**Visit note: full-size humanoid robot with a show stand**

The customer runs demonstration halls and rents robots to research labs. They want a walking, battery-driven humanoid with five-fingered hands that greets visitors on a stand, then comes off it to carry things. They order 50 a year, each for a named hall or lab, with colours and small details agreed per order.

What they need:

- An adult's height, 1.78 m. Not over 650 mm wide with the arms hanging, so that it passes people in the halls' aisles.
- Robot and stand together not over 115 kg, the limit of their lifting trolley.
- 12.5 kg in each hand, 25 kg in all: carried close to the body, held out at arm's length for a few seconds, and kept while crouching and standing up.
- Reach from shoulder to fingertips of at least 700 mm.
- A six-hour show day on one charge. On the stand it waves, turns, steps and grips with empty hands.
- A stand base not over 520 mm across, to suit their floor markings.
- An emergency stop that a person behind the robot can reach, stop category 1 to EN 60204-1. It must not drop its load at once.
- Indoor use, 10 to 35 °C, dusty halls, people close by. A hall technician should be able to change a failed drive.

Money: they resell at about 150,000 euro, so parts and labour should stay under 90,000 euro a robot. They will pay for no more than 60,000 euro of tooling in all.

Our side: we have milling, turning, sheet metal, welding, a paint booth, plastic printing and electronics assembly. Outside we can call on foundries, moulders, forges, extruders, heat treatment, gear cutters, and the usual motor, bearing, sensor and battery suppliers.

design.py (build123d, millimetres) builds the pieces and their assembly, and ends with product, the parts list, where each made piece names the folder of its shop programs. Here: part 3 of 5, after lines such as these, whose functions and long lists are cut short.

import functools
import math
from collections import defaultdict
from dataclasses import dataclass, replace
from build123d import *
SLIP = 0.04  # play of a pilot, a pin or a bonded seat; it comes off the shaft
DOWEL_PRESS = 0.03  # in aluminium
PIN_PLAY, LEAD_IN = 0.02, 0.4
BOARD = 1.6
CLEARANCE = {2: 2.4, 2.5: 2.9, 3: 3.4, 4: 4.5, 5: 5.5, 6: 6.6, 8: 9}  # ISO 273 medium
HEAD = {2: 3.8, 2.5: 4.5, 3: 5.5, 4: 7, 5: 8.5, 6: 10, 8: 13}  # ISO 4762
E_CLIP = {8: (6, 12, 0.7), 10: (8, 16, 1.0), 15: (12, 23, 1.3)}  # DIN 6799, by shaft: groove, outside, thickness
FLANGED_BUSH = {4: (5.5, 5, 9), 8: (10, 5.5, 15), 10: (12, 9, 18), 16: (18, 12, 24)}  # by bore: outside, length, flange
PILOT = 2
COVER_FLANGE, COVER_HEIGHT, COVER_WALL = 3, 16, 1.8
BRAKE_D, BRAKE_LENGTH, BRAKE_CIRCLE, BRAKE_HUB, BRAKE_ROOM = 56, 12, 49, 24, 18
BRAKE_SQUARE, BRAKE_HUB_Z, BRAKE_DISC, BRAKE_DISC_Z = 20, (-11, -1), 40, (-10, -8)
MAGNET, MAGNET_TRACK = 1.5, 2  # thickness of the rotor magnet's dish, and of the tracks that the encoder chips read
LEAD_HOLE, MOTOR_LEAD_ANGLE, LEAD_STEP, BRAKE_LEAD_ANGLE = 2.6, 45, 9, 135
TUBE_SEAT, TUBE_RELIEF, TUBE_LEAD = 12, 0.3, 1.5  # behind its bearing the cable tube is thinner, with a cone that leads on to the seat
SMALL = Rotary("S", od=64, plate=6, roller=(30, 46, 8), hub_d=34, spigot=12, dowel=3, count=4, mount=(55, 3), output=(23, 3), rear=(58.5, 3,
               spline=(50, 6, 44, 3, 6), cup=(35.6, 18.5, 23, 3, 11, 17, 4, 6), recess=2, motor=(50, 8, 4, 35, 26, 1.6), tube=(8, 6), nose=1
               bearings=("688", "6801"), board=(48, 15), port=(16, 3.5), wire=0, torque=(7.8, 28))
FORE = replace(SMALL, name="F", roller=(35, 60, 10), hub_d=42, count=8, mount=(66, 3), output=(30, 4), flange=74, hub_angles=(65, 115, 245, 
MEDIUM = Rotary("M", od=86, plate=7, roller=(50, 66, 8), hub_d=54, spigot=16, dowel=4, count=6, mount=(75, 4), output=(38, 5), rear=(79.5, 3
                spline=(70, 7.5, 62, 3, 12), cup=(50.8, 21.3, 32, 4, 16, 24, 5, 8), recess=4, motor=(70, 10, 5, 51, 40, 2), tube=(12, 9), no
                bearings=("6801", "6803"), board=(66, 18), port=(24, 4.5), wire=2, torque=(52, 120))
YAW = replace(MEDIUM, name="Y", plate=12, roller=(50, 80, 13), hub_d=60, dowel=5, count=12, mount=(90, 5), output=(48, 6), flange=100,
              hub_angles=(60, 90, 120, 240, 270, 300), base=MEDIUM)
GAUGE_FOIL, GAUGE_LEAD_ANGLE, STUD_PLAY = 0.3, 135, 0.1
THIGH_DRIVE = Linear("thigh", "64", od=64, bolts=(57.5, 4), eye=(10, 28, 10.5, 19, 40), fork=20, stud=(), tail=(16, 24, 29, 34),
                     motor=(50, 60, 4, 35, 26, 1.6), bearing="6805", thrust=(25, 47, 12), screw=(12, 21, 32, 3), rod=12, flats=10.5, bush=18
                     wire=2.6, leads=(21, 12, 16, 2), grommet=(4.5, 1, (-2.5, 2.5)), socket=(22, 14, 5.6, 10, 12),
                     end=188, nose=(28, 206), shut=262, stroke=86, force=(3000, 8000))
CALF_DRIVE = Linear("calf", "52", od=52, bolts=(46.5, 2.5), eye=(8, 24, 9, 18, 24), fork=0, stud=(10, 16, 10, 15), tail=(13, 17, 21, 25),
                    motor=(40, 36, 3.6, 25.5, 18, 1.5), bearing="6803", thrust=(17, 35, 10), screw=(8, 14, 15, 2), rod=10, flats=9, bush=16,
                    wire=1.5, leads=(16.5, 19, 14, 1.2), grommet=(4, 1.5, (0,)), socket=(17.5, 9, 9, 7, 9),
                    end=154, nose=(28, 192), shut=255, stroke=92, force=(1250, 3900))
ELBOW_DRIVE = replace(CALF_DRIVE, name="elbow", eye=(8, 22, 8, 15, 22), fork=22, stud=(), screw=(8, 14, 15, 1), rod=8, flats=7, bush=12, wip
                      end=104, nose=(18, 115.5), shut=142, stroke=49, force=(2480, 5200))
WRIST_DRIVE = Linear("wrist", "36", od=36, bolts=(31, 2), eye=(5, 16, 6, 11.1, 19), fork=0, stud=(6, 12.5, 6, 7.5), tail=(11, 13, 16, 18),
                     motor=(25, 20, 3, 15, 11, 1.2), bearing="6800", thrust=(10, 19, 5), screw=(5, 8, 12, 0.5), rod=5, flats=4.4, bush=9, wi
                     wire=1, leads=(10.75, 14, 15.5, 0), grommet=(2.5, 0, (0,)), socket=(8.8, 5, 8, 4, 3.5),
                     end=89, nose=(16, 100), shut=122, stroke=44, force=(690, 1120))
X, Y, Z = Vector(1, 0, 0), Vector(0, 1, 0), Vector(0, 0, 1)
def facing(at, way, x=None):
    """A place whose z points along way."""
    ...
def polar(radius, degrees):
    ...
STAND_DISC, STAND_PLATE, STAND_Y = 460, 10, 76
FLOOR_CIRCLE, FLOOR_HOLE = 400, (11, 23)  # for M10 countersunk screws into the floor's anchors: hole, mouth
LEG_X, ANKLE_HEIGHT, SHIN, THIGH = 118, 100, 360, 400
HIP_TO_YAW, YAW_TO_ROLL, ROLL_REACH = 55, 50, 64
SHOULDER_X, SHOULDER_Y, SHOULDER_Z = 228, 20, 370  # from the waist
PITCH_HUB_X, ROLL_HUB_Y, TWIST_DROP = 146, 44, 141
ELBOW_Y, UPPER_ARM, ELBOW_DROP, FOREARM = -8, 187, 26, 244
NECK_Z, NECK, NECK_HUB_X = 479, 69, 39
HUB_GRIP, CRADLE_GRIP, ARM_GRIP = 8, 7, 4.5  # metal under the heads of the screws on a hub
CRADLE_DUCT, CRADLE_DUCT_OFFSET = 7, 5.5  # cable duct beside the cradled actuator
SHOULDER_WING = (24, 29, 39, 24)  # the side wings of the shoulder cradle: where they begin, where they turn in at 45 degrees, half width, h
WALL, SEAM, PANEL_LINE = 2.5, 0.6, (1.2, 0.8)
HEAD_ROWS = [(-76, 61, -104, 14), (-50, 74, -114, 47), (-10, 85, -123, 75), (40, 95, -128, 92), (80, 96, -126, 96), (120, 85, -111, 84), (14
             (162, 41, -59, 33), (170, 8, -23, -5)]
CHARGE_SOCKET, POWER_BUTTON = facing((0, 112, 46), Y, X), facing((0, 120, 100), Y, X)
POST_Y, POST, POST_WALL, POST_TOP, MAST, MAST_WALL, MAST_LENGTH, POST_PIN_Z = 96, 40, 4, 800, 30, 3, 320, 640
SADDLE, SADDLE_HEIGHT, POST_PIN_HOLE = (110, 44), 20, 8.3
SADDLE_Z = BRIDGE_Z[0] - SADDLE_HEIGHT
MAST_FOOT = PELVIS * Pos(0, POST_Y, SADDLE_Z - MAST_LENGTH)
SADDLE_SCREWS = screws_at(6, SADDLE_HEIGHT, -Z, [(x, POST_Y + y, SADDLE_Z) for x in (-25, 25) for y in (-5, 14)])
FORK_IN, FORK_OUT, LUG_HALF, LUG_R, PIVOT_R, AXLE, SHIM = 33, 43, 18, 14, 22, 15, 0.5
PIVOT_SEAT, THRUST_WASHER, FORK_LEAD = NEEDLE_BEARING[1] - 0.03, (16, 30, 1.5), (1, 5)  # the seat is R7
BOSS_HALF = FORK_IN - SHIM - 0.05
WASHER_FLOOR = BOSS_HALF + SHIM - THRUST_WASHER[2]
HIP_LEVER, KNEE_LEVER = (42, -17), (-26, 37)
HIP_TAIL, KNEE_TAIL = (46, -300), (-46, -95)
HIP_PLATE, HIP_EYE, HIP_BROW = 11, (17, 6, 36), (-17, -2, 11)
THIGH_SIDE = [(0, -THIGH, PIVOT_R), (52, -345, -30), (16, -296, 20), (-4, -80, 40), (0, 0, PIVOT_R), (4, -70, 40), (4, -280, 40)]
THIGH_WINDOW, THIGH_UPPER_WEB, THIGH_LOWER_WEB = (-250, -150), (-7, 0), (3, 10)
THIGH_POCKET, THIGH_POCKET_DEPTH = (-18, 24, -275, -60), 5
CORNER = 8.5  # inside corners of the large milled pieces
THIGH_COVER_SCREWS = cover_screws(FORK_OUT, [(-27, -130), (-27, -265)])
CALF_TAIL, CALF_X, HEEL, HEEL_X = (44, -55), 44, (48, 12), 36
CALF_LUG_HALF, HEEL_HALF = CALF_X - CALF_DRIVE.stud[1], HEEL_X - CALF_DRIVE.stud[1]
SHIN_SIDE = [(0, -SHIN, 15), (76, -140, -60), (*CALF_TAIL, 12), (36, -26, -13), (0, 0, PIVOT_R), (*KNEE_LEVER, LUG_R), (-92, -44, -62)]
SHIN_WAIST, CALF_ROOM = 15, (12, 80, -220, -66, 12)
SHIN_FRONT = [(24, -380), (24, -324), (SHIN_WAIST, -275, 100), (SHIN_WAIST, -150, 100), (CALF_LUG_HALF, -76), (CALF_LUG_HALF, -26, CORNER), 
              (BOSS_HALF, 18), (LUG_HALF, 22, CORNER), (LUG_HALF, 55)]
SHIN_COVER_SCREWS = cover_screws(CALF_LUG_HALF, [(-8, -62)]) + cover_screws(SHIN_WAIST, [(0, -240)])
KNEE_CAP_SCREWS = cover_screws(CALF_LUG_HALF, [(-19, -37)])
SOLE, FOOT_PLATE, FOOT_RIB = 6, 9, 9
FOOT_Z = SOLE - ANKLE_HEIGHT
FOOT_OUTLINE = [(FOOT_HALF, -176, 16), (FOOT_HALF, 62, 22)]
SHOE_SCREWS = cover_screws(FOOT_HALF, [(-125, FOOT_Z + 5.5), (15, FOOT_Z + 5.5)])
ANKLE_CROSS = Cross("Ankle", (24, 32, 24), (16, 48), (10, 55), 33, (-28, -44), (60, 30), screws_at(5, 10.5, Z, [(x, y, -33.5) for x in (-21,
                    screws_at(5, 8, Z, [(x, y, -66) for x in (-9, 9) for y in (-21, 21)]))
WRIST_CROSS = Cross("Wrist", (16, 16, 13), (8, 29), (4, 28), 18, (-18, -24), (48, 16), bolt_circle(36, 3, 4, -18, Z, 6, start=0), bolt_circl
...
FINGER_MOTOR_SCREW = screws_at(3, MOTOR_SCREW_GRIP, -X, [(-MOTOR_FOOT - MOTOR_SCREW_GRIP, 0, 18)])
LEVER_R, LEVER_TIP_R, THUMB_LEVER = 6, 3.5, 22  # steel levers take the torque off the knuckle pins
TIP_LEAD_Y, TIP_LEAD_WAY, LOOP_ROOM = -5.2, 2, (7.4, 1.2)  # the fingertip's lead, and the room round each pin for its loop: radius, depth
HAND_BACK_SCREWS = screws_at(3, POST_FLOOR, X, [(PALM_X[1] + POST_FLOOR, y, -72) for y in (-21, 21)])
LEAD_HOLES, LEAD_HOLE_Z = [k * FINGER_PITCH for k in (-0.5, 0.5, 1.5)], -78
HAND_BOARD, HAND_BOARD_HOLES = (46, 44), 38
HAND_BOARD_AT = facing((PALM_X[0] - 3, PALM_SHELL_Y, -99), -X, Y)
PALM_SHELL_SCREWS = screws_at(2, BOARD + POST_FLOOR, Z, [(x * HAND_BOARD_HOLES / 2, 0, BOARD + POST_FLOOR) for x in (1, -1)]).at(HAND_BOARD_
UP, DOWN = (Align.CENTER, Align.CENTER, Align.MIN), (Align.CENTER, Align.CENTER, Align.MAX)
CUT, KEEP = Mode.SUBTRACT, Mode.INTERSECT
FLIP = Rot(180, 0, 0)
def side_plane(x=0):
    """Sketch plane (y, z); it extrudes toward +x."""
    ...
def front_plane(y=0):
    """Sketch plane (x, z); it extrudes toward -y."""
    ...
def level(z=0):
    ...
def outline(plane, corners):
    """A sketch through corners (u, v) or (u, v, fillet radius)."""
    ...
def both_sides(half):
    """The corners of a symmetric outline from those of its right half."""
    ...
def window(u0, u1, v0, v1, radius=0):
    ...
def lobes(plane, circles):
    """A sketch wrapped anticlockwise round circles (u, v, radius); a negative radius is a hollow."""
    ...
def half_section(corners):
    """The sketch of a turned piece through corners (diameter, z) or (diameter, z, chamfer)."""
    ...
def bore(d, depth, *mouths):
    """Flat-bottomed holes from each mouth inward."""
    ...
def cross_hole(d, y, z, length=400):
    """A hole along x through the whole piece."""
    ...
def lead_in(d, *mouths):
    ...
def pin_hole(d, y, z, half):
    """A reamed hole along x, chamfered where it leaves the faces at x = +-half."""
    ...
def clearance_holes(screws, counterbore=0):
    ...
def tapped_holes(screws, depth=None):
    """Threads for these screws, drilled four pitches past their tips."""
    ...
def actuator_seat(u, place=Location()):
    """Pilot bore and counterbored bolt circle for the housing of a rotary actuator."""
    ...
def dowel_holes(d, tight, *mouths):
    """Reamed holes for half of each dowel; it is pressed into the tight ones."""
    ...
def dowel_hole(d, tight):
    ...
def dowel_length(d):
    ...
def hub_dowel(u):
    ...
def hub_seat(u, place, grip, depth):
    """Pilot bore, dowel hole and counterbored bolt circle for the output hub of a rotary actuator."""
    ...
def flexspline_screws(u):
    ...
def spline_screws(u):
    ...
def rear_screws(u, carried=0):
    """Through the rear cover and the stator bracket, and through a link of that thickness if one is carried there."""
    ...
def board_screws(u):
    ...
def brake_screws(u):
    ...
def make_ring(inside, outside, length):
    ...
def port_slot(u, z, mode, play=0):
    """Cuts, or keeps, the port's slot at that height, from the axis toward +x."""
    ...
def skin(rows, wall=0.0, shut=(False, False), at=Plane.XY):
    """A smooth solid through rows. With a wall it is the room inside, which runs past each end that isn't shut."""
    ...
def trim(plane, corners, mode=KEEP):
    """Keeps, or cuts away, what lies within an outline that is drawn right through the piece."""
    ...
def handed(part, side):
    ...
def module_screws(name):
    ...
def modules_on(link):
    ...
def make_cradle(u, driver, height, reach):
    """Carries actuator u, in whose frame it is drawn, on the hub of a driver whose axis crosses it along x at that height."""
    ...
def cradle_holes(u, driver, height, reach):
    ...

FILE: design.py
def make_shoulder_cradle():
    """Two wings run round the roll actuator from the upright to the next screws, and take the arm's tilt off the thin foot."""
    u, reach, (wing, taper, wide, high) = MEDIUM, SHOULDER_X - PITCH_HUB_X, SHOULDER_WING
    half, back = u.hub_d / 2, u.od / 2 + 2 * CRADLE_DUCT_OFFSET
    plan = [(x, -y, radius) for y, x, radius in both_sides([(wide, 0, 0), (wide, taper, CORNER), (half, taper + wide - half, CORNER), (half, back, 0)])]
    with BuildPart() as cradle:
        extrude(lobes(side_plane(wing), [(-wide, 1, 0), (wide, 1, 0), (wide, high, 0), (0, ROLL_HUB_Y, half), (-wide, high, 0)]), back - wing)
        trim(level(), plan)
        bore(u.od + 1, u.length, Pos(0, 0, u.face + u.length))
        with BuildSketch(level(1)) as foot:
            Circle(u.od / 2)
            add(outline(level(), plan))
            fillet(foot.vertices().filter_by_position(Axis.X, 1, wing), CORNER)
        extrude(amount=u.plate)
        revolve(half_section(window(u.od + 12, 2 * u.od, 0, ROLL_HUB_Y - half - 1)), Axis.Z, mode=CUT)  # the cover turns about it
        with Locations(facing((reach, 0, ROLL_HUB_Y), X, Z)):
            Cylinder(half - 0.5, reach - back, align=DOWN)
        cradle_holes(u, u, ROLL_HUB_Y, reach)
    return cradle.part


def make_neck_cradle():
    return make_cradle(SMALL, SMALL, NECK_HUB_X, NECK)


def make_stand_disc():
    """Screwed to the hall's floor before the robot is lowered on; the screws lie flush, two of them under the soles."""
    hole, mouth = FLOOR_HOLE
    with BuildPart() as disc:
        Cylinder(STAND_DISC / 2, STAND_PLATE, align=UP)
        with Locations((0, 0, STAND_PLATE)), PolarLocations(FLOOR_CIRCLE / 2, 4, start_angle=45):
            Cylinder(hole / 2, STAND_PLATE, align=DOWN, mode=CUT)
            Cone(hole / 2, mouth / 2, (mouth - hole) / 2, align=DOWN, mode=CUT)
    return disc.part


def make_stand_tube(width, wall, length, pin_z):
    with BuildPart() as tube:
        with BuildSketch():
            RectangleRounded(width, width, 2 * wall)
            RectangleRounded(width - 2 * wall, width - 2 * wall, wall, mode=CUT)
        extrude(amount=length)
        cross_hole(POST_PIN_HOLE, 0, pin_z)
    return tube.part


def make_stand_post():
    return make_stand_tube(POST, POST_WALL, POST_TOP - STAND_PLATE, POST_PIN_Z - STAND_PLATE)


def make_stand_mast():
    return make_stand_tube(MAST, MAST_WALL, MAST_LENGTH, POST_PIN_Z - MAST_FOOT.position.Z)


def make_stand_saddle():
    with BuildPart() as saddle:
        with BuildSketch():
            RectangleRounded(*SADDLE, 6)
        extrude(amount=SADDLE_HEIGHT)
        clearance_holes(SADDLE_SCREWS.at(Pos(0, -POST_Y, -SADDLE_Z)))
    return saddle.part


# ================================================================ leg
def slot(half, z0, z1, radius):
    """A slot right through the piece from front to back."""
    trim(front_plane(), window(-half, half, z0, z1, radius), CUT)


def pivot_seat():
    """The bore for two needle bearings, and a recess for the thrust washer at each end."""
    bore(THRUST_WASHER[1], BOSS_HALF - WASHER_FLOOR, *(facing(X * side * BOSS_HALF, X * side) for side in (1, -1)))
    pin_hole(PIVOT_SEAT, 0, 0, WASHER_FLOOR)


def make_hip_block():
    half, under = BOSS_HALF, HIP_TO_YAW - HIP_PLATE
    with BuildPart() as block:
        extrude(lobes(side_plane(), [(0, 0, PIVOT_R), (*HIP_LEVER, LUG_R), (32, HIP_TO_YAW, 0), (-32, HIP_TO_YAW, 0), (-32, under, 0), HIP_BROW]), half, both=True)
        trim(level(), both_sides([(half, -32, 8), (half, 22), (LUG_HALF, 27, CORNER), (LUG_HALF, 60)]))
        slot(THIGH_DRIVE.fork / 2 + 0.05, -50, 20, 0)
        slot(*HIP_EYE, 12)
        pivot_seat()
        pin_hole(THIGH_DRIVE.eye[0], *HIP_LEVER, LUG_HALF)
        hub_seat(YAW, Pos(0, 0, HIP_TO_YAW), HUB_GRIP, 90)  # the screws stand before and behind the needle bearings' seats
    return block.part

def make_thigh_frame():
    knee_z, hip_z = KNEE_TAIL[1], HIP_TAIL[1]
    with BuildPart() as frame:
        extrude(lobes(side_plane(), THIGH_SIDE), FORK_OUT, both=True)
        for y, z in (KNEE_TAIL, HIP_TAIL):  # lugs for the actuators' tails
            tip = y + math.copysign(LUG_R, y)
            extrude(outline(side_plane(), [(0, z - LUG_R), (tip, z - LUG_R, LUG_R), (tip, z + LUG_R, LUG_R), (0, z + LUG_R)]), LUG_HALF, both=True)
            extrude(outline(side_plane(), window(y - LUG_R - 2, y + LUG_R + 2, z - 30, z + 30)), THIGH_DRIVE.fork / 2 + 0.05, both=True, mode=CUT)
            pin_hole(THIGH_DRIVE.eye[0], y, z, LUG_HALF)
        for z0, z1 in ((knee_z + LUG_R, 50), THIGH_WINDOW, (-THIGH - 50, hip_z - LUG_R)):
            slot(FORK_IN, z0, z1, CORNER)
        for floor, top in ((THIGH_UPPER_WEB[0], knee_z - LUG_R), (THIGH_LOWER_WEB[0], THIGH_WINDOW[1])):  # channel of the knee actuator
            extrude(outline(front_plane(floor), window(-FORK_IN, FORK_IN, -THIGH, top, CORNER)), 80, mode=CUT)
        for floor, bottom in ((THIGH_LOWER_WEB[1], hip_z + LUG_R), (THIGH_UPPER_WEB[1], THIGH_WINDOW[0])):  # channel of the hip actuator
            extrude(outline(front_plane(floor), window(-FORK_IN, FORK_IN, bottom, 0, CORNER)), -80, mode=CUT)
        for side in (1, -1):
            extrude(outline(side_plane(side * FORK_OUT), window(*THIGH_POCKET, 12)), -side * THIGH_POCKET_DEPTH, mode=CUT)
        for z, out in ((0, 1), (-THIGH, -1)):
            pin_hole(AXLE, 0, z, FORK_OUT)
            tip = z + out * PIVOT_R  # bevelled, so that the fork finds its way over the thrust washers
            trim(front_plane(), both_sides([(FORK_IN, tip - out * FORK_LEAD[1]), (FORK_IN + 2 * FORK_LEAD[0], tip + out * FORK_LEAD[1])]), CUT)
        tapped_holes(THIGH_COVER_SCREWS)
    return frame.part


def make_shin():
    with BuildPart() as shin:
        extrude(lobes(side_plane(), SHIN_SIDE), BOSS_HALF, both=True)
        trim(front_plane(), both_sides(SHIN_FRONT))
        slot(THIGH_DRIVE.fork / 2 + 0.05, -22, 80, CORNER)
        for side in (1, -1):  # room for the calf actuators
            extrude(outline(side_plane(side * SHIN_WAIST), window(*CALF_ROOM)), side * BOSS_HALF, mode=CUT)
        slot(ANKLE_CROSS.fork, -SHIN - 40, ANKLE_CROSS.slot - SHIN, 6.5)
        pivot_seat()
        pin_hole(THIGH_DRIVE.eye[0], *KNEE_LEVER, LUG_HALF)
        cross_hole(FLANGED_BUSH[ANKLE_CROSS.thick[0]][0], 0, -SHIN)
        bore(CALF_DRIVE.stud[2], CALF_DRIVE.stud[3] + 6, *(facing((side * CALF_LUG_HALF, *CALF_TAIL), X * side) for side in (1, -1)))
        tapped_holes(SHIN_COVER_SCREWS + KNEE_CAP_SCREWS)
    return shin.part


def make_thrust_washer():
    inside, outside, thickness = THRUST_WASHER
    return make_ring(inside, outside - 0.1, thickness)


def make_cross_block(c):
    with BuildPart() as block:
        Box(*c.block)
        chamfer(block.edges().filter_by(Axis.X), c.block[2] / 8)
        pin_hole(c.thick[0], 0, 0, c.block[0] / 2)
        bore(c.thin_hole, c.block[1], facing((0, c.block[1] / 2, 0), Y))
    return block.part


def make_cross_pin(c):
    d, length = c.thick
    with BuildPart() as pin:
        Cylinder((d - PIN_PLAY) / 2, length)
        chamfer(pin.edges().filter_by(GeomType.CIRCLE), 0.5)
        bore(c.thin_hole, 2 * d, facing((0, d, 0), Y))
    return pin.part


def make_force_sensor(c):
    with BuildPart() as sensor:
        with Locations((0, 0, c.seat)):
            Cylinder(c.sensor[0] / 2, c.sensor[1], align=UP)
        revolve(half_section(window(c.sensor[0] - 1.5, c.sensor[0] + 1, c.base[1] - 5, c.base[1] - 4)), Axis.Z, mode=CUT)
        tapped_holes(c.yoke_screws)
        clearance_holes(c.sensor_screws, c.sensor[1])
    return sensor.part


def yoke_lugs(c, corners):
    for side in (1, -1):
        extrude(outline(front_plane(side * c.lugs), corners), -side * (c.thin[1] / 2 - c.lugs))
    bore(FLANGED_BUSH[c.thin[0]][0], c.thin[1], facing((0, c.thin[1] / 2, 0), Y))


def make_ankle_yoke():
    c = ANKLE_CROSS
    top, bottom = c.base
    with BuildPart() as yoke:
        extrude(outline(level(bottom), both_sides([(30, -30, 16), (30, 20, 8), (HEEL_HALF, 27, CORNER), (HEEL_HALF, 33)])), top - bottom)
        extrude(outline(side_plane(), HEEL_ARM), HEEL_HALF, both=True)
        yoke_lugs(c, both_sides([(ANKLE_LUG_R, top), (ANKLE_LUG_R, ANKLE_LUG_R, ANKLE_LUG_R)]))
        cross_hole(CALF_DRIVE.stud[2], *HEEL)
        clearance_holes(c.yoke_screws, 6)
    return yoke.part


def make_foot_plate():
    pedestal = ANKLE_CROSS.seat - FOOT_Z
    with BuildPart() as plate:
        extrude(outline(level(FOOT_Z), both_sides(FOOT_OUTLINE)), FOOT_PLATE)
        extrude(lobes(level(FOOT_Z), [(0, 0, ANKLE_CROSS.sensor[0] / 2 + 2), (0, -150, 8)]), FOOT_PLATE + FOOT_RIB)
        with Locations((0, 0, FOOT_Z)):
            Cylinder(ANKLE_CROSS.sensor[0] / 2, pedestal, align=UP)
        tapped_holes(ANKLE_CROSS.sensor_screws)
        tapped_holes(SHOE_SCREWS)
    return plate.part


# ================================================================ torso and head
def torso_plate(z0, z1, groove_z):
    extrude(outline(level(z0), window(-BOX_HALF, BOX_HALF, BOX_FRONT, BOX_BACK, 6)), z1 - z0)
    reach = PARTITION_HALF + 2
    extrude(outline(level(groove_z), window(-reach, reach, PARTITION_Y - 0.1, PARTITION_Y + PARTITION + 0.1, 2)), GROOVE, both=True, mode=CUT)
    tapped_holes(BOX_SCREWS + LID_SCREWS)
    tapped_holes(BACK_SCREWS)


def make_torso_base():
    with BuildPart() as base:
        torso_plate(*BASE_Z, BASE_Z[1])
        Cylinder(BASE_BOSS / 2, BASE_Z[0], align=UP)
        extrude(outline(level(BASE_Z[1]), window(-4.5, 4.5, -4.5, 62, 4.5)), -8, mode=CUT)  # the waist cable passes under the battery
        hub_seat(YAW, facing((0, 0, 0), -Z, Y), HUB_GRIP, BASE_Z[1])
        clearance_holes(BATTERY_SCREWS)
        for x in (-1, 1):  # air inlets
            trim(level(), window(x * 30, x * 85, 48, 82, CORNER), CUT)
    return base.part


def make_shoulder_deck():
    with BuildPart() as deck:
        torso_plate(*DECK_Z, DECK_Z[0])
        for screws in (SHOULDER_FOOT_SCREWS.at(Location(), OTHER_SHOULDER), NECK_FOOT_SCREWS):
            tapped_holes(screws, DECK_Z[1] - DECK_Z[0])
        bore(dowel_hole(SHOULDER_DOWEL, True), DECK_Z[1] - DECK_Z[0], *SHOULDER_DOWELS, *(OTHER_SHOULDER * mouth for mouth in SHOULDER_DOWELS))
        bore(DECK_PORT_D, 20, *(Pos(x, y, DECK_Z[1]) for x, y in DECK_PORTS))
    return deck.part


def make_torso_side():
    with BuildPart() as plate:
        extrude(outline(side_plane(BOX_HALF), window(LID_EDGE + SEAM, BOX_EDGE, BASE_Z[0], DECK_Z[1] - 0.5, 2)), BOX_SHEET)
        clearance_holes(BOX_SCREWS)
        for screws in CHEST_SCREWS.values():
            tapped_holes(screws)
    return plate.part


def make_battery_lid():
    with BuildPart() as lid:
        outer = both_sides([(BOX_HALF + BOX_SHEET, BOX_FRONT - BOX_SHEET, BOX_BEND + BOX_SHEET), (BOX_HALF + BOX_SHEET, LID_EDGE)])
        extrude(outline(level(BASE_Z[0]), outer), DECK_Z[1] - BASE_Z[0] - 0.5)
        extrude(outline(level(), both_sides([(BOX_HALF, BOX_FRONT, BOX_BEND), (BOX_HALF, BOX_BACK + 1)])), DECK_Z[1], mode=CUT)
        clearance_holes(LID_SCREWS)
    return lid.part


def make_back_panel():
    """The fan draws air in through the base and blows it out here; it leaves by the hem and the arm holes of the covers."""
    with BuildPart() as panel:
        with BuildSketch(front_plane(BOX_BACK)):
            add(outline(Plane.XY, window(-BOX_HALF, BOX_HALF, BASE_Z[0], DECK_Z[1], 4)))
            with Locations((0, FAN_Z)), GridLocations(0, VENT_PITCH, 1, 5):
                SlotOverall(FAN - 16, 6, mode=CUT)
            with Locations((0, CHARGE_SOCKET.position.Z), (0, POWER_BUTTON.position.Z)):
                Circle(13, mode=CUT)
        extrude(amount=-BACK_SHEET)
        clearance_holes(BACK_SCREWS + FAN_SCREWS)
        tapped_holes(BACK_COVER_SCREWS[True] + BACK_COVER_SCREWS[False])
    return panel.part


def standoff_places():
    return [POWER_BOARD_AT * spot for spot in GridLocations(*POWER_BOARD_HOLES, 2, 2).local_locations]


def make_partition():
    standoffs = standoff_places()
    with BuildPart() as plate:
        extrude(outline(front_plane(PARTITION_Y), window(-PARTITION_HALF, PARTITION_HALF, BASE_Z[1] - GROOVE, DECK_Z[0] + GROOVE - 0.2, 1)), -PARTITION)
        trim(front_plane(), window(-16, 16, 72, 94, 6), CUT)  # the battery's plug
        for name in modules_on("torso"):
            tapped_holes(module_screws(name))
        bore(3, PARTITION, *standoffs)
    return plate.part


def make_shoulder_bracket():
    """A saddle under the actuator braces the upright against the foot."""
    r, face, (length, wide, below) = MEDIUM.od / 2, PITCH_HUB_X - 1, SHOULDER_GUSSET
    with BuildPart() as bracket:
        extrude(outline(side_plane(face), window(SHOULDER_Y - wide, SHOULDER_Y + wide, DECK_Z[1], SHOULDER_Z - below)), -MEDIUM.plate - length)
        bore(MEDIUM.od + 1, length, SHOULDER_PITCH * Pos(0, 0, MEDIUM.face + length))
        half = [(SHOULDER_FOOT_HALF, SHOULDER_FOOT_X, 6), (SHOULDER_FOOT_HALF, 100, 6), (wide, face - MEDIUM.plate - length - 4, CORNER), (wide, face)]
        extrude(outline(level(DECK_Z[1]), [(c[1], SHOULDER_Y + c[0], *c[2:]) for c in both_sides(half)]), SHOULDER_FOOT)
        upright = [(SHOULDER_Y + y, *rest) for y, *rest in both_sides([(wide, DECK_Z[1], 0), (wide, SHOULDER_Z - below, 0), (0, SHOULDER_Z, r)])]
        extrude(lobes(side_plane(face), upright), -MEDIUM.plate)
        actuator_seat(MEDIUM, SHOULDER_PITCH)
        clearance_holes(SHOULDER_FOOT_SCREWS, SHOULDER_FOOT)
        dowel_holes(SHOULDER_DOWEL, False, *(mouth * FLIP for mouth in SHOULDER_DOWELS))
    return bracket.part


def make_neck_post():
    r, (front, back, heel), floor = SMALL.od / 2, NECK_POST_Y, DECK_Z[1]
    top, under = NECK_Z - 1, NECK_Z - SMALL.face
    with BuildPart() as post:
        extrude(outline(side_plane(), [(front, floor), (heel, floor), (heel, floor + NECK_FOOT), (back + 4, floor + NECK_FOOT, 6.5), (back, top), (-r, top), (-r, under),
                                       (front, under)]), r, both=True)
        extrude(outline(level(floor), both_sides([(r, -r, 26), (r, 20, 16), (NECK_POST_HALF, front - 5, CORNER), (NECK_POST_HALF, heel)])), NECK_Z, mode=KEEP)
        actuator_seat(SMALL, NECK_YAW)
        clearance_holes(NECK_FOOT_SCREWS)
        tapped_holes(COLLAR_SCREWS)
    return post.part


def make_head_cheek():
    with BuildPart() as cheek:
        extrude(outline(side_plane(NECK_HUB_X), both_sides([(HEAD_CHEEK_R, -HEAD_CHEEK_R, HEAD_CHEEK_R), (HEAD_CHEEK_R, HEAD_DECK_Z[0])])), HEAD_CHEEK)
        hub_seat(SMALL, NECK_PITCH, HEAD_CHEEK - 3.2, HEAD_CHEEK)
        tapped_holes(HEAD_DECK_SCREWS)
    return cheek.part


def make_head_deck():
    half, front, back = HEAD_DECK
    with BuildPart() as deck:
        extrude(outline(level(HEAD_DECK_Z[0]), window(-half, half, front, back, 10)), HEAD_DECK_Z[1] - HEAD_DECK_Z[0])
        trim(level(), window(-30, 30, -52, 12, 12), CUT)
        clearance_holes(HEAD_DECK_SCREWS)
        for screws in (*map(module_screws, modules_on("head")), *HELMET_SCREWS.values()):
            tapped_holes(screws)
    return deck.part


def make_module(name):
    """A bought module in its case, with two mounting ears."""
    width, depth, height = MODULES[name][0]
    with BuildPart() as module:
        Box(width, depth, height, align=UP)
        Box(width + 2 * EAR, min(depth, 14), EAR_THICKNESS, align=UP)
        with GridLocations(width + EAR, 0, 2, 1):
            Hole(CLEARANCE[3] / 2)
        if name == "Computer":
            with Locations((0, 0, height)), GridLocations(8, 0, 11, 1):
                Box(5, depth, 16, align=DOWN, mode=CUT)  # between the heat sink's fins
        if name == "Depth camera":
            bore(11, 2, *(facing((x, depth / 2, height / 2), Y) for x in (-25, 0, 25)))
        if name == "Speaker pair":
            bore(26, 3, *(Pos(x, 0, height) for x in (-18, 18)))
    return module.part


def make_camera_baffle():
    """Its rim follows the visor, so that the projector's light cannot glance from there into the two lenses."""
    (_, depth, height), camera, _ = MODULES["Depth camera"]
    with BuildPart() as baffle:
        with BuildSketch(Plane(camera * facing((0, depth / 2, height / 2), Y, X))):
            Circle(BAFFLE[1] / 2)
            Circle(BAFFLE[0] / 2, mode=CUT)
        extrude(amount=depth)
        add(skin(HEAD_ROWS, WALL + BAFFLE_GAP, shut=(False, True)), mode=KEEP)
    return baffle.part


def make_battery():
    with BuildPart() as pack:
        with Locations((0, BATTERY_Y, BASE_Z[1])):
            Box(*BATTERY, align=UP)
        fillet(pack.edges().filter_by(Axis.Z), 6)
        tapped_holes(BATTERY_SCREWS)
    return pack.part


def make_fan():
    with BuildPart() as fan:
        with BuildSketch(front_plane(BOX_BACK)):
            with Locations((0, FAN_Z)):
                RectangleRounded(FAN, FAN, 4)
                Circle(FAN / 2 - 1.5, mode=CUT)
                Circle(FAN / 5)
                with PolarLocations(FAN / 3, 7):
                    Rectangle(FAN / 3 - 1, 6)
        extrude(amount=FAN_DEPTH)
        tapped_holes(FAN_SCREWS, FAN_DEPTH)
    return fan.part


def make_standoff():
    with BuildPart() as standoff:
        with BuildSketch():
            RegularPolygon(2.75, 6, major_radius=False)
        extrude(amount=STANDOFF)
        Cylinder(1.5, PARTITION, align=DOWN)
        bore(3, STANDOFF - 1, Pos(0, 0, STANDOFF))
    return standoff.part


def make_power_board():
    with BuildPart() as board:
        Box(*POWER_BOARD, BOARD, align=UP)
        with GridLocations(*POWER_BOARD_HOLES, 2, 2):
            Hole(1.6)
    return board.part


def make_stop_button():
    """Head, body and contacts in one"""
    with BuildPart() as button:
        revolve(half_section([(0, -34), (14, -34), (14, -9.5), (16, -9.5), (16, 0), (20, 0), (20, 5), (13, 5), (13, 13), (30, 13, 1), (30, 27, 5), (0, 27)]), Axis.Z)
    return button.part


def make_charge_socket():
    with BuildPart() as socket:
        revolve(half_section([(0, -12), (10, -12), (10, -7.5), (16, -7.5), (16, -2.5), (19, -2.5), (19, 0), (16, 0), (16, 11.5), (13.2, 11.5), (13.2, 1), (0, 1)]), Axis.Z)
    return socket.part


def make_power_button():
    with BuildPart() as button:
        revolve(half_section([(0, -33), (10, -33), (10, -26), (14, -26), (14, -15), (16, -15), (16, 0), (18, 0), (18, 2, 0.5), (12, 2), (12, 2.3), (0, 2.3)]), Axis.Z)
    return button.part


def make_panel_nut():
    with BuildPart() as nut:
        with BuildSketch():
            RegularPolygon(9, 6, major_radius=False)
            Circle(8, mode=CUT)
        extrude(amount=-3)
    return nut.part


# ================================================================ arm
def make_shoulder_yoke():
    r, face, floor, hub = MEDIUM.od / 2, -ROLL_HUB_Y - YOKE_PLATE, 1 - TWIST_DROP, SHOULDER_ROLL * Rot(0, 0, ROLL_HUB_CLOCK)
    front = [(YOKE_FOOT_HALF, floor), (YOKE_FOOT_HALF, YOKE_STEP_Z - 14, 12), (YOKE_R, YOKE_STEP_Z + 1, 4), (YOKE_R, YOKE_R, YOKE_R)]
    with BuildPart() as yoke:
        extrude(outline(front_plane(-ROLL_HUB_Y), both_sides(front)), YOKE_HEAD)
        extrude(outline(front_plane(face), window(-r, r, floor, YOKE_STEP_Z)), YOKE_HEAD, mode=CUT)
        extrude(outline(level(floor), both_sides([(YOKE_FOOT_HALF, face), (YOKE_FOOT_HALF, -38, CORNER), (r, -20, 30), (r, r, 30)])), MEDIUM.plate)
        actuator_seat(MEDIUM, ARM_TWIST)
        hub_seat(MEDIUM, hub, YOKE_GRIP, YOKE_HEAD)
        bore(dowel_hole(MEDIUM.dowel, False), YOKE_HEAD, hub * hub_dowel(MEDIUM))
        slot(3.5, -56, 0, 3.5)  # for the cable
        clearance_holes(STEADY_SCREWS, YOKE_HEAD)
        for screws in SHOULDER_SCREWS.values():
            tapped_holes(screws, YOKE_PLATE)
    return yoke.part


def make_shoulder_steady():
    """Holds the rear of the twist actuator to the yoke. The housing is then the yoke's second cheek, and the yoke's corner takes no bending."""
    r, face = STEADY_R, -ROLL_HUB_Y
    with BuildPart() as steady:
        extrude(lobes(level(STEADY_Z), [(-YOKE_R, face, 0), (YOKE_R, face, 0), (0, 0, r)]), STEADY)
        trim(level(), window(-STEADY_GAP, STEADY_GAP, -r, 0), CUT)
        bore(MEDIUM.od + SLIP, STEADY, Pos(0, 0, STEADY_Z + STEADY))
        lead_in(MEDIUM.od + SLIP, Pos(0, 0, STEADY_Z) * FLIP)
        tapped_holes(STEADY_SCREWS)
    return steady.part


def make_arm_block():
    y, z = ELBOW_TAIL
    with BuildPart() as block:
        extrude(outline(level(), window(-ARM_IN, ARM_IN, -28, 30, 2)), -ARM_BLOCK)
        extrude(outline(level(-HUB_GRIP - 2), window(-ELBOW_DRIVE.fork / 2 - 0.05, ELBOW_DRIVE.fork / 2 + 0.05, -40, 40)), -ARM_BLOCK, mode=CUT)
        hub_seat(MEDIUM, Location(), ARM_GRIP, ARM_BLOCK)
        pin_hole(ELBOW_DRIVE.eye[0], y, z, ARM_IN)
        tapped_holes(ARM_PLATE_SCREWS)
        dowel_holes(ARM_DOWEL, True, *ARM_DOWELS)
    return block.part


def make_arm_plate():
    with BuildPart() as plate:
        extrude(lobes(side_plane(ARM_IN), ARM_PLATE_SIDE), ARM_PLATE)
        cross_hole(ELBOW_DRIVE.eye[0], *ELBOW_TAIL)
        cross_hole(ELBOW_PIN, ELBOW_Y, -UPPER_ARM)
        for spot in ARM_DOWEL_SPOTS:
            cross_hole(dowel_hole(ARM_DOWEL, False), *spot)
        clearance_holes(ARM_PLATE_SCREWS)
        tapped_holes(ARM_COVER_SCREWS[True] + ARM_COVER_SCREWS[False])
    return plate.part


def make_elbow_knuckle():
    gap = ELBOW_DRIVE.fork / 2 + 0.05
    with BuildPart() as knuckle:
        extrude(lobes(side_plane(), KNUCKLE_SIDE), KNUCKLE_HALF, both=True)
        extrude(outline(level(KNUCKLE_FLOOR - ELBOW_DROP), window(-gap, gap, -40, 40)), 70, mode=CUT)
        pin_hole(FLANGED_BUSH[ELBOW_PIN][0], 0, 0, KNUCKLE_HALF)
        pin_hole(ELBOW_DRIVE.eye[0] - DOWEL_PRESS, *ELBOW_LEVER, KNUCKLE_HALF)
        hub_seat(FORE, FOREARM_IN_ELBOW * FOREARM_TWIST, KNUCKLE_FLOOR, KNUCKLE_FLOOR)
        tapped_holes(ELBOW_COVER_SCREWS)
    return knuckle.part


def make_face_ring():
    """Closes the front of the forearm's twist actuator, which is carried by its rear."""
    with BuildPart() as ring:
        with Locations((0, 0, 1)):
            Cylinder(FORE.foot_d / 2, FORE.plate, align=UP)
        actuator_seat(FORE)
    return ring.part


def make_forearm_frame():
    x, y, z = WRIST_TAIL
    _, reach, stud, length = WRIST_DRIVE.stud
    with BuildPart() as frame:
        with Locations((0, 0, CUP_TOP)):
            Cylinder(CUP_D / 2, CUP_TOP + 10, align=DOWN)
        trim(front_plane(), both_sides(SPINE_FRONT))
        trim(side_plane(), both_sides(SPINE_SIDE))
        slot(WRIST_CROSS.fork, -30, WRIST_CROSS.slot, 4.5)
        cross_hole(FLANGED_BUSH[WRIST_CROSS.thick[0]][0], 0, 0)
        bore(FORE.board[0] + 4.1, COVER_HEIGHT - COVER_FLANGE + 0.5, Pos(0, 0, CUP_TOP))
        port_slot(FORE, CUP_PORT_Z, CUT)
        clearance_holes(rear_screws(FORE, CUP_DEPTH).at(FOREARM_TWIST))
        bore(stud, length + 4, *(facing((x, side * (y - reach), z), Y * side) for side in (1, -1)))
        tapped_holes(FOREARM_COVER_SCREWS.at(Location(), Rot(0, 0, 180)))
    return frame.part


def make_wrist_yoke():
    c, r, s = WRIST_CROSS, WRIST_LUG_R, WRIST_STUD_R
    (top, bottom), near, far = c.base, WRIST_LEVER - s, WRIST_LEVER + s
    post = [(near - 5, bottom), (far, bottom), (far, s, s), (near, s, s), (near, top, 4.5), (near - 5, top)]
    with BuildPart() as yoke:
        extrude(outline(level(bottom), [(-23, -23, 20), (far, -23, 5), (far, 23, 5), (-23, 23, 20)]), top - bottom)
        yoke_lugs(c, [(-r, top), (far, top), (far, s, s), (near, s, s), (near, -11, 4.5), (r, -11, 4.5), (r, r, r), (-r, r, r)])
        for side in (1, -1):  # posts for the swivel studs
            extrude(outline(front_plane(side * WRIST_POST_HALF), post), side * (WRIST_POST_HALF - c.lugs))
        bore(STUD_SCREW, 2 * WRIST_POST_HALF, facing((WRIST_LEVER, WRIST_POST_HALF, 0), Y))
        clearance_holes(c.yoke_screws)
    return yoke.part


def make_rod_fork():
    """Screws on a wrist actuator's rod, from -z; the swivel lies along y."""
    reach, half, (neck, blend), (gap, depth) = WRIST_DRIVE.eye[4], ROD_FORK_SHANK / 2, ROD_FORK_NECK, ROD_FORK_SLOT
    side = [(0, 0, ROD_FORK_R), (-half - blend, -neck, -blend), (-half, -reach, 0), (half, -reach, 0), (half + blend, -neck, -blend)]
    with BuildPart() as fork:
        extrude(lobes(front_plane(), side), SWIVEL_LENGTH / 2, both=True)
        trim(side_plane(), window(-gap / 2, gap / 2, -depth, reach, 3.5), CUT)
        bore(SWIVEL, SWIVEL_LENGTH, facing(Y * SWIVEL_LENGTH / 2, Y))
        bore(WRIST_DRIVE.eye[0], reach, Location())
    return fork.part


def make_swivel_blank():
    with BuildPart() as blank:
        Cylinder((SWIVEL - SLIP) / 2, SWIVEL_LENGTH)
        chamfer(blank.edges().filter_by(GeomType.CIRCLE), LEAD_IN)
    return blank.part


def make_swivel():
    """Turns about its own axis in the fork, and about its cross hole on the stud; greased."""
    with BuildPart() as swivel:
        add(make_swivel_blank())
        cross_hole(SWIVEL_BORE, 0, 0)
        bore(ROD_FORK_SLOT[0], (SWIVEL - SWIVEL_HUB) / 2, *(facing(X * side * SWIVEL / 2, X * side) for side in (1, -1)))
    return swivel.part

def make_swivel_stud():
    """Its screw clamps it to the wrist yoke, at z = 0; the swivel runs between its shoulder and the screw's head."""
    inside, shank, journal, shoulder = STUD_SCREW + STUD_PLAY, HEAD[STUD_SCREW], SWIVEL_BORE - SLIP, STUD_LENGTH - SWIVEL_HUB - SWIVEL_END_PLAY
    with BuildPart() as stud:
        revolve(half_section([(inside, 0), (STUD_COLLAR, 0), (STUD_COLLAR, 1), (shank, 3), (shank, shoulder), (journal, shoulder), (journal, STUD_LENGTH, 0.2),
                              (inside, STUD_LENGTH)]), Axis.Z)
    return stud.part


# ================================================================ hand
def make_palm(side):
    inner, outer = PALM_X
    top, floor, swing = WRIST_CROSS.seat, FINGER_X - MOTOR_FOOT, THUMB_SWING.position
    with BuildPart() as palm:
        extrude(outline(side_plane(inner), both_sides([(PALM_HALF, PALM_END, 3), (PALM_HALF, -66, 20), (23, top - PALM_FLANGE - 4, CORNER), (23, top)])), outer - inner)
        extrude(outline(level(top), [(-22, -23, 20), (inner, -23), (inner, 23), (-22, 23, 20)]), -PALM_FLANGE)
        pad = [(23, top), (-23, top), (-23, top - PALM_FLANGE), (swing.Y + 10, top - PALM_FLANGE, 4.5), (swing.Y + 10, swing.Z - 5), (23, swing.Z - 5)]
        extrude(outline(side_plane(inner), pad), swing.X + MOTOR_FOOT - inner)  # carries the thumb's swing motor
        for place in FINGERS.values():
            y = place.position.Y
            extrude(outline(side_plane(floor), window(y - MOTOR_SLOT / 2, y + MOTOR_SLOT / 2, PALM_END - 10, FINGER_Z + MOTOR_CAN_Z[1] + 14, 4.5)), outer, mode=CUT)
        for y in LEAD_HOLES:
            cross_hole(7, y, LEAD_HOLE_Z)
        with Locations(*(seat * Pos(0, 0, -PALM_SHELL_SCREWS.grip) for seat in PALM_SHELL_SCREWS.seats)):
            Cylinder(2.75, inner - HAND_BOARD_AT.position.X, align=DOWN)
        clearance_holes(FINGER_MOTOR_SCREW.at(*FINGERS.values(), THUMB_SWING), outer)
        tapped_holes(WRIST_CROSS.sensor_screws, PALM_FLANGE)
        tapped_holes(HAND_BACK_SCREWS)
        tapped_holes(PALM_SHELL_SCREWS, 6.5)
    return handed(palm.part, side)


def make_hand_board():
    with BuildPart() as board:
        Box(*HAND_BOARD, BOARD, align=UP)
        with GridLocations(HAND_BOARD_HOLES, 0, 2, 1):
            Hole(1.1)
    return board.part


def finger_hole(d, x, z):
    bore(d, 40, facing((x, 20, z), Y))


def hex_hole(across, place=Location()):
    with BuildSketch(Plane(place * Rot(90, 0, 0))) as hexagon:
        RegularPolygon(across / 2, 6, major_radius=False)
    extrude(hexagon.sketch, FINGER_HALF + 1, both=True, mode=CUT)


def make_finger_motor():
    """The wheel turns about y in the head; the worm lies beside it, in line with the planetary stage, coreless motor and encoder in the can."""
    start, end = MOTOR_CAN_Z
    with BuildPart() as case:
        Cylinder(WORM_HEAD_R, 2 * TONGUE_HALF, rotation=(90, 0, 0))
        extrude(outline(front_plane(), window(-MOTOR_FOOT, WORM_OFFSET, WORM_END, MOTOR_FOOT_END)), TONGUE_HALF, both=True)
        with Locations((WORM_OFFSET, 0, WORM_END)):
            Cylinder(TONGUE_HALF, start - WORM_END, align=UP)
        with Locations((WORM_OFFSET, 0, start)):
            Cylinder(MOTOR_CAN / 2, end - start, align=UP)
        Cylinder(WHEEL_D / 2 + 0.1, WHEEL_WIDTH + 0.1, rotation=(90, 0, 0), mode=CUT)
        finger_hole(KNUCKLE_HUB, 0, 0)
        bore(LINK_PIN, TONGUE_HALF, facing((LINK_ARM, TONGUE_HALF, -LINK_ARM), Y))  # in the side wall only; the dowel ends short of the wheel
        tapped_holes(FINGER_MOTOR_SCREW)
    return case.part


def make_finger_motor_output():
    """The worm wheel on its hollow hub, without its teeth"""
    with BuildPart() as hub:
        Cylinder(WHEEL_D / 2, WHEEL_WIDTH, rotation=(90, 0, 0))
        Cylinder((KNUCKLE_HUB - SLIP) / 2, 2 * TONGUE_HALF, rotation=(90, 0, 0))
        hex_hole(KNUCKLE_HEX - 0.02)
    return hub.part


def make_knuckle_pin():
    with BuildPart() as pin:
        with BuildSketch():
            RegularPolygon(KNUCKLE_HEX / 2, 6, major_radius=False)
        extrude(amount=FINGER_HALF, both=True)
    return pin.part


def lever_outline(plane, length, play=0):
    return lobes(plane, [(0, 0, LEVER_R + play), (0, -length, LEVER_TIP_R + play)])


def lever_pocket(length, place=Location()):
    extrude(lever_outline(Plane(place * front_plane(-FINGER_HALF).location), length, PRINT_BOND / 2), -LINK_SHEET, mode=CUT)


def make_knuckle_lever(length):
    """Lies flush in the side of a phalanx, or of the thumb's base, and carries the knuckle pin's torque to its far end."""
    with BuildPart() as lever:
        extrude(lever_outline(front_plane(-FINGER_HALF), length), -LINK_SHEET)
        hex_hole(KNUCKLE_HEX + SLIP)
        if length == PHALANX:
            finger_hole(FINGER_PIN + PRINT_BOND, 0, -length)
    return lever.part


def make_proximal_phalanx():
    """A fork at each end. The coupling link lies in a channel along one cheek, the fingertip's lead in one along the other; both are open toward the palm."""
    near, far, room = -TONGUE_HALF - FINGER_PLAY, TONGUE_HALF + LINK_SHEET + 2 * FINGER_PLAY, FINGER_R + 1
    with BuildPart() as phalanx:
        extrude(outline(front_plane(), window(-FINGER_R, FINGER_R, -PHALANX - FINGER_R, FINGER_R, FINGER_R)), FINGER_HALF, both=True)
        fillet(phalanx.faces().filter_by(Axis.Y).edges(), 1.5)
        for z0, z1 in ((-WORM_HEAD_R - 0.5, 20), (-PHALANX - 20, room - PHALANX)):
            extrude(outline(front_plane(far), window(-20, 20, z0, z1)), far - near, mode=CUT)
        extrude(outline(front_plane(far), window(-20, FINGER_R - 2, -PHALANX, 0)), far - TONGUE_HALF + FINGER_PLAY, mode=CUT)
        extrude(outline(front_plane(far), window(-20, 20, PHALANX_BRIDGE, 0)), far - TONGUE_HALF + FINGER_PLAY, mode=CUT)
        with BuildSketch(front_plane(near)):
            with Locations((0, 0), (0, -PHALANX)):
                Circle(LOOP_ROOM[0])
            add([outline(Plane.XY, window(-20, TIP_LEAD_WAY, -PHALANX - 20, -3)), outline(Plane.XY, window(-20, 5.5, 3, 20))])
        extrude(amount=LOOP_ROOM[1], mode=CUT)
        lever_pocket(PHALANX)
        hex_hole(KNUCKLE_HEX + PRINT_BOND)
        finger_hole(FINGER_PIN + PRINT_BOND, 0, -PHALANX)
    return phalanx.part


def tip_place(length):
    return Pos(0, 0, -length) * Rot(0, TIP_BEND, 0)


def make_outer_phalanx(length):
    with BuildPart() as phalanx:
        extrude(outline(level(-FINGER_R - 1), window(-8, 8, -FINGER_HALF + 0.5, FINGER_HALF - 0.5, 4)), -length)
        split(bisect_by=Plane(tip_place(length)))
        extrude(lobes(front_plane(), [(0, 0, FINGER_R), (-7, -FINGER_R - 1.5, 0), (7, -FINGER_R - 1.5, 0)]), TONGUE_HALF, both=True)
        with Locations(tip_place(length)):
            Box(*TIP_PEG, align=DOWN)
        bore(TIP_LEAD_WAY, length, Pos(0, -TONGUE_HALF - TIP_LEAD_WAY / 2 - 0.1, -FINGER_R - 1))
        finger_hole(FINGER_PIN + FINGER_PLAY, 0, 0)
        finger_hole(LINK_PIN + PRINT_BOND, -LINK_ARM, -LINK_ARM)
    return phalanx.part


def make_middle_phalanx():
    return make_outer_phalanx(MIDDLE_PHALANX)


def make_thumb_phalanx():
    return make_outer_phalanx(THUMB_PHALANX)


def make_fingertip():
    with BuildPart() as tip:
        extrude(outline(level(), window(-8, 8, -FINGER_HALF + 0.5, FINGER_HALF - 0.5, 7)), -TIP_LENGTH)
        fillet(tip.faces().sort_by(Axis.Z)[0].edges(), 6.5)
        Box(*(size + 0.2 for size in TIP_PEG), align=DOWN, mode=CUT)
    return tip.part


def make_finger_link():
    (along, aside), half = LINK_BOW, LINK_WIDTH / 2
    with BuildPart() as link:
        with BuildSketch():
            add(outline(Plane.XY, [(0, -half), (along, aside - half, 6), (LINK_LENGTH, -half), (LINK_LENGTH, half), (along, aside + half, 6), (0, half)]))
            with Locations((0, 0), (LINK_LENGTH, 0)):
                Circle(2.3)
                Circle(LINK_PIN / 2 + 0.1, mode=CUT)
        extrude(amount=LINK_SHEET)
    return link.part


def make_thumb_base(side):
    """A fork round the swing motor's head, on a column that holds the thumb's own motor."""
    pivot, knuckle = THUMB_SWING.position, THUMB.position
    face = knuckle.Y + 13
    fork = window(-40, 20, face, 0)
    with BuildPart() as base:
        extrude(lobes(level(pivot.Z), [(pivot.X, pivot.Y, 8), (knuckle.X, knuckle.Y + 3, 8)]), FINGER_HALF, both=True)
        extrude(outline(level(pivot.Z), fork), TONGUE_HALF + FINGER_PLAY, both=True, mode=CUT)
        with BuildSketch(level(pivot.Z)):  # the swing motor's can is wider than its head
            add(outline(Plane.XY, fork))
            with Locations((pivot.X, pivot.Y)):
                Circle(WORM_HEAD_R - 1, mode=CUT)
        extrude(amount=MOTOR_CAN / 2 + FINGER_PLAY, both=True, mode=CUT)
        column = window(knuckle.X - 10, knuckle.X + 10, knuckle.Y - WORM_OFFSET, face, 3)
        extrude(outline(level(knuckle.Z + WORM_HEAD_R), column), pivot.Z + FINGER_HALF - knuckle.Z - WORM_HEAD_R)
        extrude(outline(Plane(THUMB), window(-MOTOR_FOOT, 30, -MOTOR_SLOT / 2, MOTOR_SLOT / 2)), 70, mode=CUT)
        clearance_holes(FINGER_MOTOR_SCREW.at(THUMB), 10)
        lever_pocket(THUMB_LEVER, THUMB_PIN)
        hex_hole(KNUCKLE_HEX + PRINT_BOND, THUMB_PIN)
    return handed(base.part, side)


# ================================================================ putting it together
PLACES, BODIES = defaultdict(list), defaultdict(list, pelvis=[])
UNITS = {}  # each actuator's size, place, housing's body, and port angle or sockets, for the cables
JOINS, JOINTS, LOOPS, COUPLES, DRIVES, CABLES, TOOLS, ORDER = [], [], [], [], [], [], [], []


def point(place, *xyz):
    return (place * Pos(*xyz)).position


def way(place, direction):
    return point(place, *direction) - place.position


def copy(piece, place, body):
    """Enters one copy of a piece on a body, and gives its name."""
    PLACES[piece].append(place)
    BODIES[body].append(f"{piece}-{len(PLACES[piece])}")
    return BODIES[body][-1]


def copies(piece, shape):
    return [place * shape for place in PLACES[piece]]


def join(kind, host, *guests):
    # Glue is retaining compound in metal seats and epoxy elsewhere. Bought bushes, seals and dowels are drawn as pressed, at their holes' size
    JOINS.extend([guest, host, kind] for guest in guests)


def hinge(name, on, moves, place, axis, span=None, kind="hinge"):
    JOINTS.append({"name": name, "type": kind, "on": on, "moves": moves, "at": place.position, "axis": way(place, axis), **({"range": span} if span else {})})


def drive(joint, motor, torque, speed, **more):
    DRIVES.append({"joint": joint, "by": motor, "rated": round(torque[0], 1), "peak": round(torque[1], 1), "speed": speed, **more})


class Bench:
    """The steps that build one group. Places and directions are given in the frame of the link at hand."""

    def __init__(self, name, place, body, steps=None):
        self.name, self.place, self.body, self.steps = name, place, body, [] if steps is None else steps

    def on(self, place, body=None):
        """Goes on with the same group in the frame of another link."""
        return Bench(self.name, place, body or self.body, self.steps)

    def aside(self, name, body=None):
        return Bench(f"{self.name} {name}", self.place, body or self.body)

    def part(self, piece, at=0, body=None):
        return copy(piece, self.place * (at if isinstance(at, Location) else Pos(0, 0, at)), body or self.body)

    def step(self, names, *moves):
        """moves: the way out from its place, as vectors."""
        moves = [way(self.place, move) for move in moves]
        route = {"path": moves} if len(moves) > 1 else {"from": moves[0].normalized(), "travel": moves[0].length} if moves else {}
        self.steps.append({"put": names, **route})
        return names

    def put(self, piece, at=0, *moves, body=None):
        return self.step([self.part(piece, at, body)], *moves)[0]

    def fit(self, group, *moves):
        self.steps.append({"group": group.name, "steps": group.steps})
        self.step(["@" + group.name], *moves)

    def screw(self, screws, body=None, travel=None):
        by_way = defaultdict(list)
        for seat in screws.seats:
            by_way[tuple(round(v, 4) + 0 for v in way(seat, Z))].append(self.part(f"Screw M{screws.size}x{screws.length}", seat, body))
        for direction, names in by_way.items():
            self.step(names, Vector(direction) * (travel or screws.length + 30))

    def bearing(self, piece, at, inner_body, outer_body, *moves):
        return self.step([self.part(f"{piece} inner ring", at, inner_body), self.part(f"{piece} outer ring", at, outer_body)], *moves)

    def dowels(self, host, d, *mouths):
        """Dowels, pressed half way into the host at these mouths."""
        length = dowel_length(d)
        for mouth in mouths:
            join("press", host, self.put(f"Dowel {d}x{length}", mouth * Pos(0, 0, -length / 2), way(mouth, Z * 20)))

    def pin(self, d, half, y, z, side, clip=None):
        """A clevis pin along x with its head on that side, and its E-clip, which is pushed on from the open side."""
        clip = clip or Y * math.copysign(1, y)
        seat = facing((side * half, y, z), X * side, -clip)
        pin = self.put(f"Pin {d}x{2 * half:g}", seat, X * side * (2 * half + 10))
        join("snap", pin, self.put(f"E-clip {E_CLIP[d][0]}", seat * Pos(0, 0, -2 * half - 0.125 - E_CLIP[d][2]), clip * 20))
        return pin


def lead_sleeves(bench, u, z, *angles):
    return bench.step([bench.part("Lead sleeve", Pos(*polar(u.rim_r, angle), z)) for angle in angles], Z * 20)


def rotary_actuator(name, u, place, fixed, output, clock, hub_clock, carried):
    """Builds one rotary actuator on its own bench, and gives that with its motor. clock turns the cable port, hub_clock the output; a carried link brings the rear screws."""
    rotor_body, turned = f"{name} rotor", Rot(0, 0, clock)
    unit = Bench(f"{name} actuator", place, fixed)
    UNITS[name] = u, place, fixed, clock
    housing, core = unit.put(f"Rotary housing {u.name}"), u.base or u
    front, rear, shaft_size = -Z * 120, Z * 120, "S" if core is SMALL else "M"

    hub_set = unit.on(place * Rot(0, 0, hub_clock), output).aside("hub")
    hub = hub_set.put(f"Output hub {u.name}")
    hub_set.dowels(hub, u.dowel, hub_dowel(u) * FLIP)
    hub_set.put(f"Inner shim {u.name}", u.shim_z, rear)
    inner, outer = hub_set.bearing(f"Crossed roller {u.name}", u.roller_z, output, fixed, rear)
    hub_set.put(f"Clamp disc {u.name}", u.disc_z, rear)
    tube = hub_set.put(f"Cable tube {core.variant}", u.nose_z - TUBE_SEAT, rear)
    sleeve = hub_set.put(f"Tube sleeve {u.variant}", -PILOT, -Z * u.length)
    unit.fit(hub_set, front)
    unit.put(f"Outer shim {u.name}", u.shim_z, front)
    ring = unit.put(f"Bearing ring {u.name}", 0, front)
    join("press", hub, inner)
    join("glue", hub, tube, sleeve)
    join("press", housing, outer, ring)
    join("press", ring, unit.put(f"Lip seal {u.name}", u.face - 1, front))

    u, place = core, place * Pos(0, 0, u.cup_z - core.cup_z)  # all that follows lies behind the output bearing
    unit, driven = unit.on(place), unit.on(place * Rot(0, 0, hub_clock), output)
    flexspline = driven.put(f"Flexspline {u.name}", u.cup_z, rear)
    driven.screw(flexspline_screws(u), travel=100)
    unit.put(f"Circular spline {u.name}", u.spline_z, rear)
    unit.screw(spline_screws(u), travel=100)

    rotor_set = unit.aside("rotor", rotor_body)
    shaft = rotor_set.put(f"Rotor shaft {u.variant}")
    wave = rotor_set.put(f"Wave generator {u.name}", u.spline_z, front)
    inner, outer = rotor_set.bearing(f"Bearing {u.bearings[0]}", u.nose_z, output, rotor_body, front)
    rotor = rotor_set.put(f"Rotor {u.name}", u.stack_z - 2, rear)
    join("glue", shaft, wave, outer, rotor)
    join("glue", tube, inner)
    inner, outer = rotor_set.bearing(f"Bearing {u.bearings[1]}", u.rear_z - 1, rotor_body, fixed, rear)  # pressed on by its inner ring
    join("press", shaft, inner)
    unit.fit(rotor_set, rear)

    stator_set = unit.aside("stator")
    bracket = stator_set.put(f"Stator bracket {u.name}", turned)
    stator = stator_set.put(f"Stator {u.name}", u.stack_z, front)
    join("glue", bracket, outer, stator, *lead_sleeves(stator_set.on(place * turned), u, u.rear_z, *u.lead_angles))
    unit.fit(stator_set, rear)

    back = unit.on(place * turned)
    if u.brake:
        join("press", shaft, unit.put("Brake hub", u.deck_z + BRAKE_HUB_Z[0], rear, body=rotor_body))
        brake_set = back.aside("brake")
        join("glue", brake_set.put(f"Brake carrier {u.name}"), *lead_sleeves(brake_set, u, u.deck_z, *u.lead_angles, BRAKE_LEAD_ANGLE))
        brake_set.step([back.part("Brake body", u.deck_z), unit.part("Brake disc", u.deck_z + BRAKE_DISC_Z[0], rotor_body)], front)
        brake_set.screw(brake_screws(u))
        back.fit(brake_set, rear)
        cable(LEAD, (fixed, back.place * Rot(0, 0, BRAKE_LEAD_ANGLE), [(BRAKE_D / 2, 0, u.deck_z - 8), (u.rim_r, 0, u.deck_z - 4), (u.rim_r, 0, u.board_z + BOARD)]))
    winding = [(u.motor[3] / 2 + 0.8, 0, u.rear_z - 5)] * (u.motor[3] / 2 > u.rim_r)
    for angle, (d, colour) in zip(u.lead_angles, motor_wires(u.wire) if u.wire else [(MOTOR_LEAD, "black")]):
        cable(d, (fixed, back.place * Rot(0, 0, angle), [*winding, (u.rim_r, 0, u.rear_z - 1), (u.rim_r, 0, u.board_z + BOARD)]), colour=colour)
    join("glue", shaft, back.put(f"Rotor magnet {shaft_size}", u.magnet_z, rear, body=rotor_body))
    join("glue", tube, back.put(f"Output magnet {shaft_size}", u.magnet_z + MAGNET + 0.3, rear, body=output))
    back.put(f"Ring driver {u.board[0]}", u.board_z, rear)
    back.screw(board_screws(u))
    cover = back.put(f"Rear cover {u.name}", u.cover_z, rear)
    if "forearm" not in name:  # there three leads fill the port, bundled in shrink tube
        join("glue", cover, back.put("Port sleeve" + " S" * (u is SMALL), u.cover_z, X * 15))
    if not carried:
        unit.screw(rear_screws(u))
    return unit, [stator, rotor], [wave, flexspline]


def rotary_joint(name, u, place, parent, child, axis, span, speed, clock=0, hub_clock=0, carried=False, inverted=False):
    """A joint turned by a rotary actuator whose housing is on the parent, or on the child if inverted. axis is +Z or -Z of the actuator."""
    fixed, output = (child, parent) if inverted else (parent, child)
    unit, motor, gear = rotary_actuator(name, u, place, fixed, output, clock, hub_clock, carried)
    hinge(name, parent, child, place, axis, span)
    hinge(f"{name} rotor", fixed, f"{name} rotor", place, axis)
    COUPLES.append({"follows": f"{name} rotor", "drive": name, "ratio": u.ratio if inverted else -u.ratio, "between": gear, "unit": True})
    drive(name, motor, u.torque, speed, brake=u.brake)
    return unit


def linear_place(tail, eye, pin_axis):
    along = (eye - tail).normalized()
    return facing(tail, along, pin_axis - along * pin_axis.dot(along))
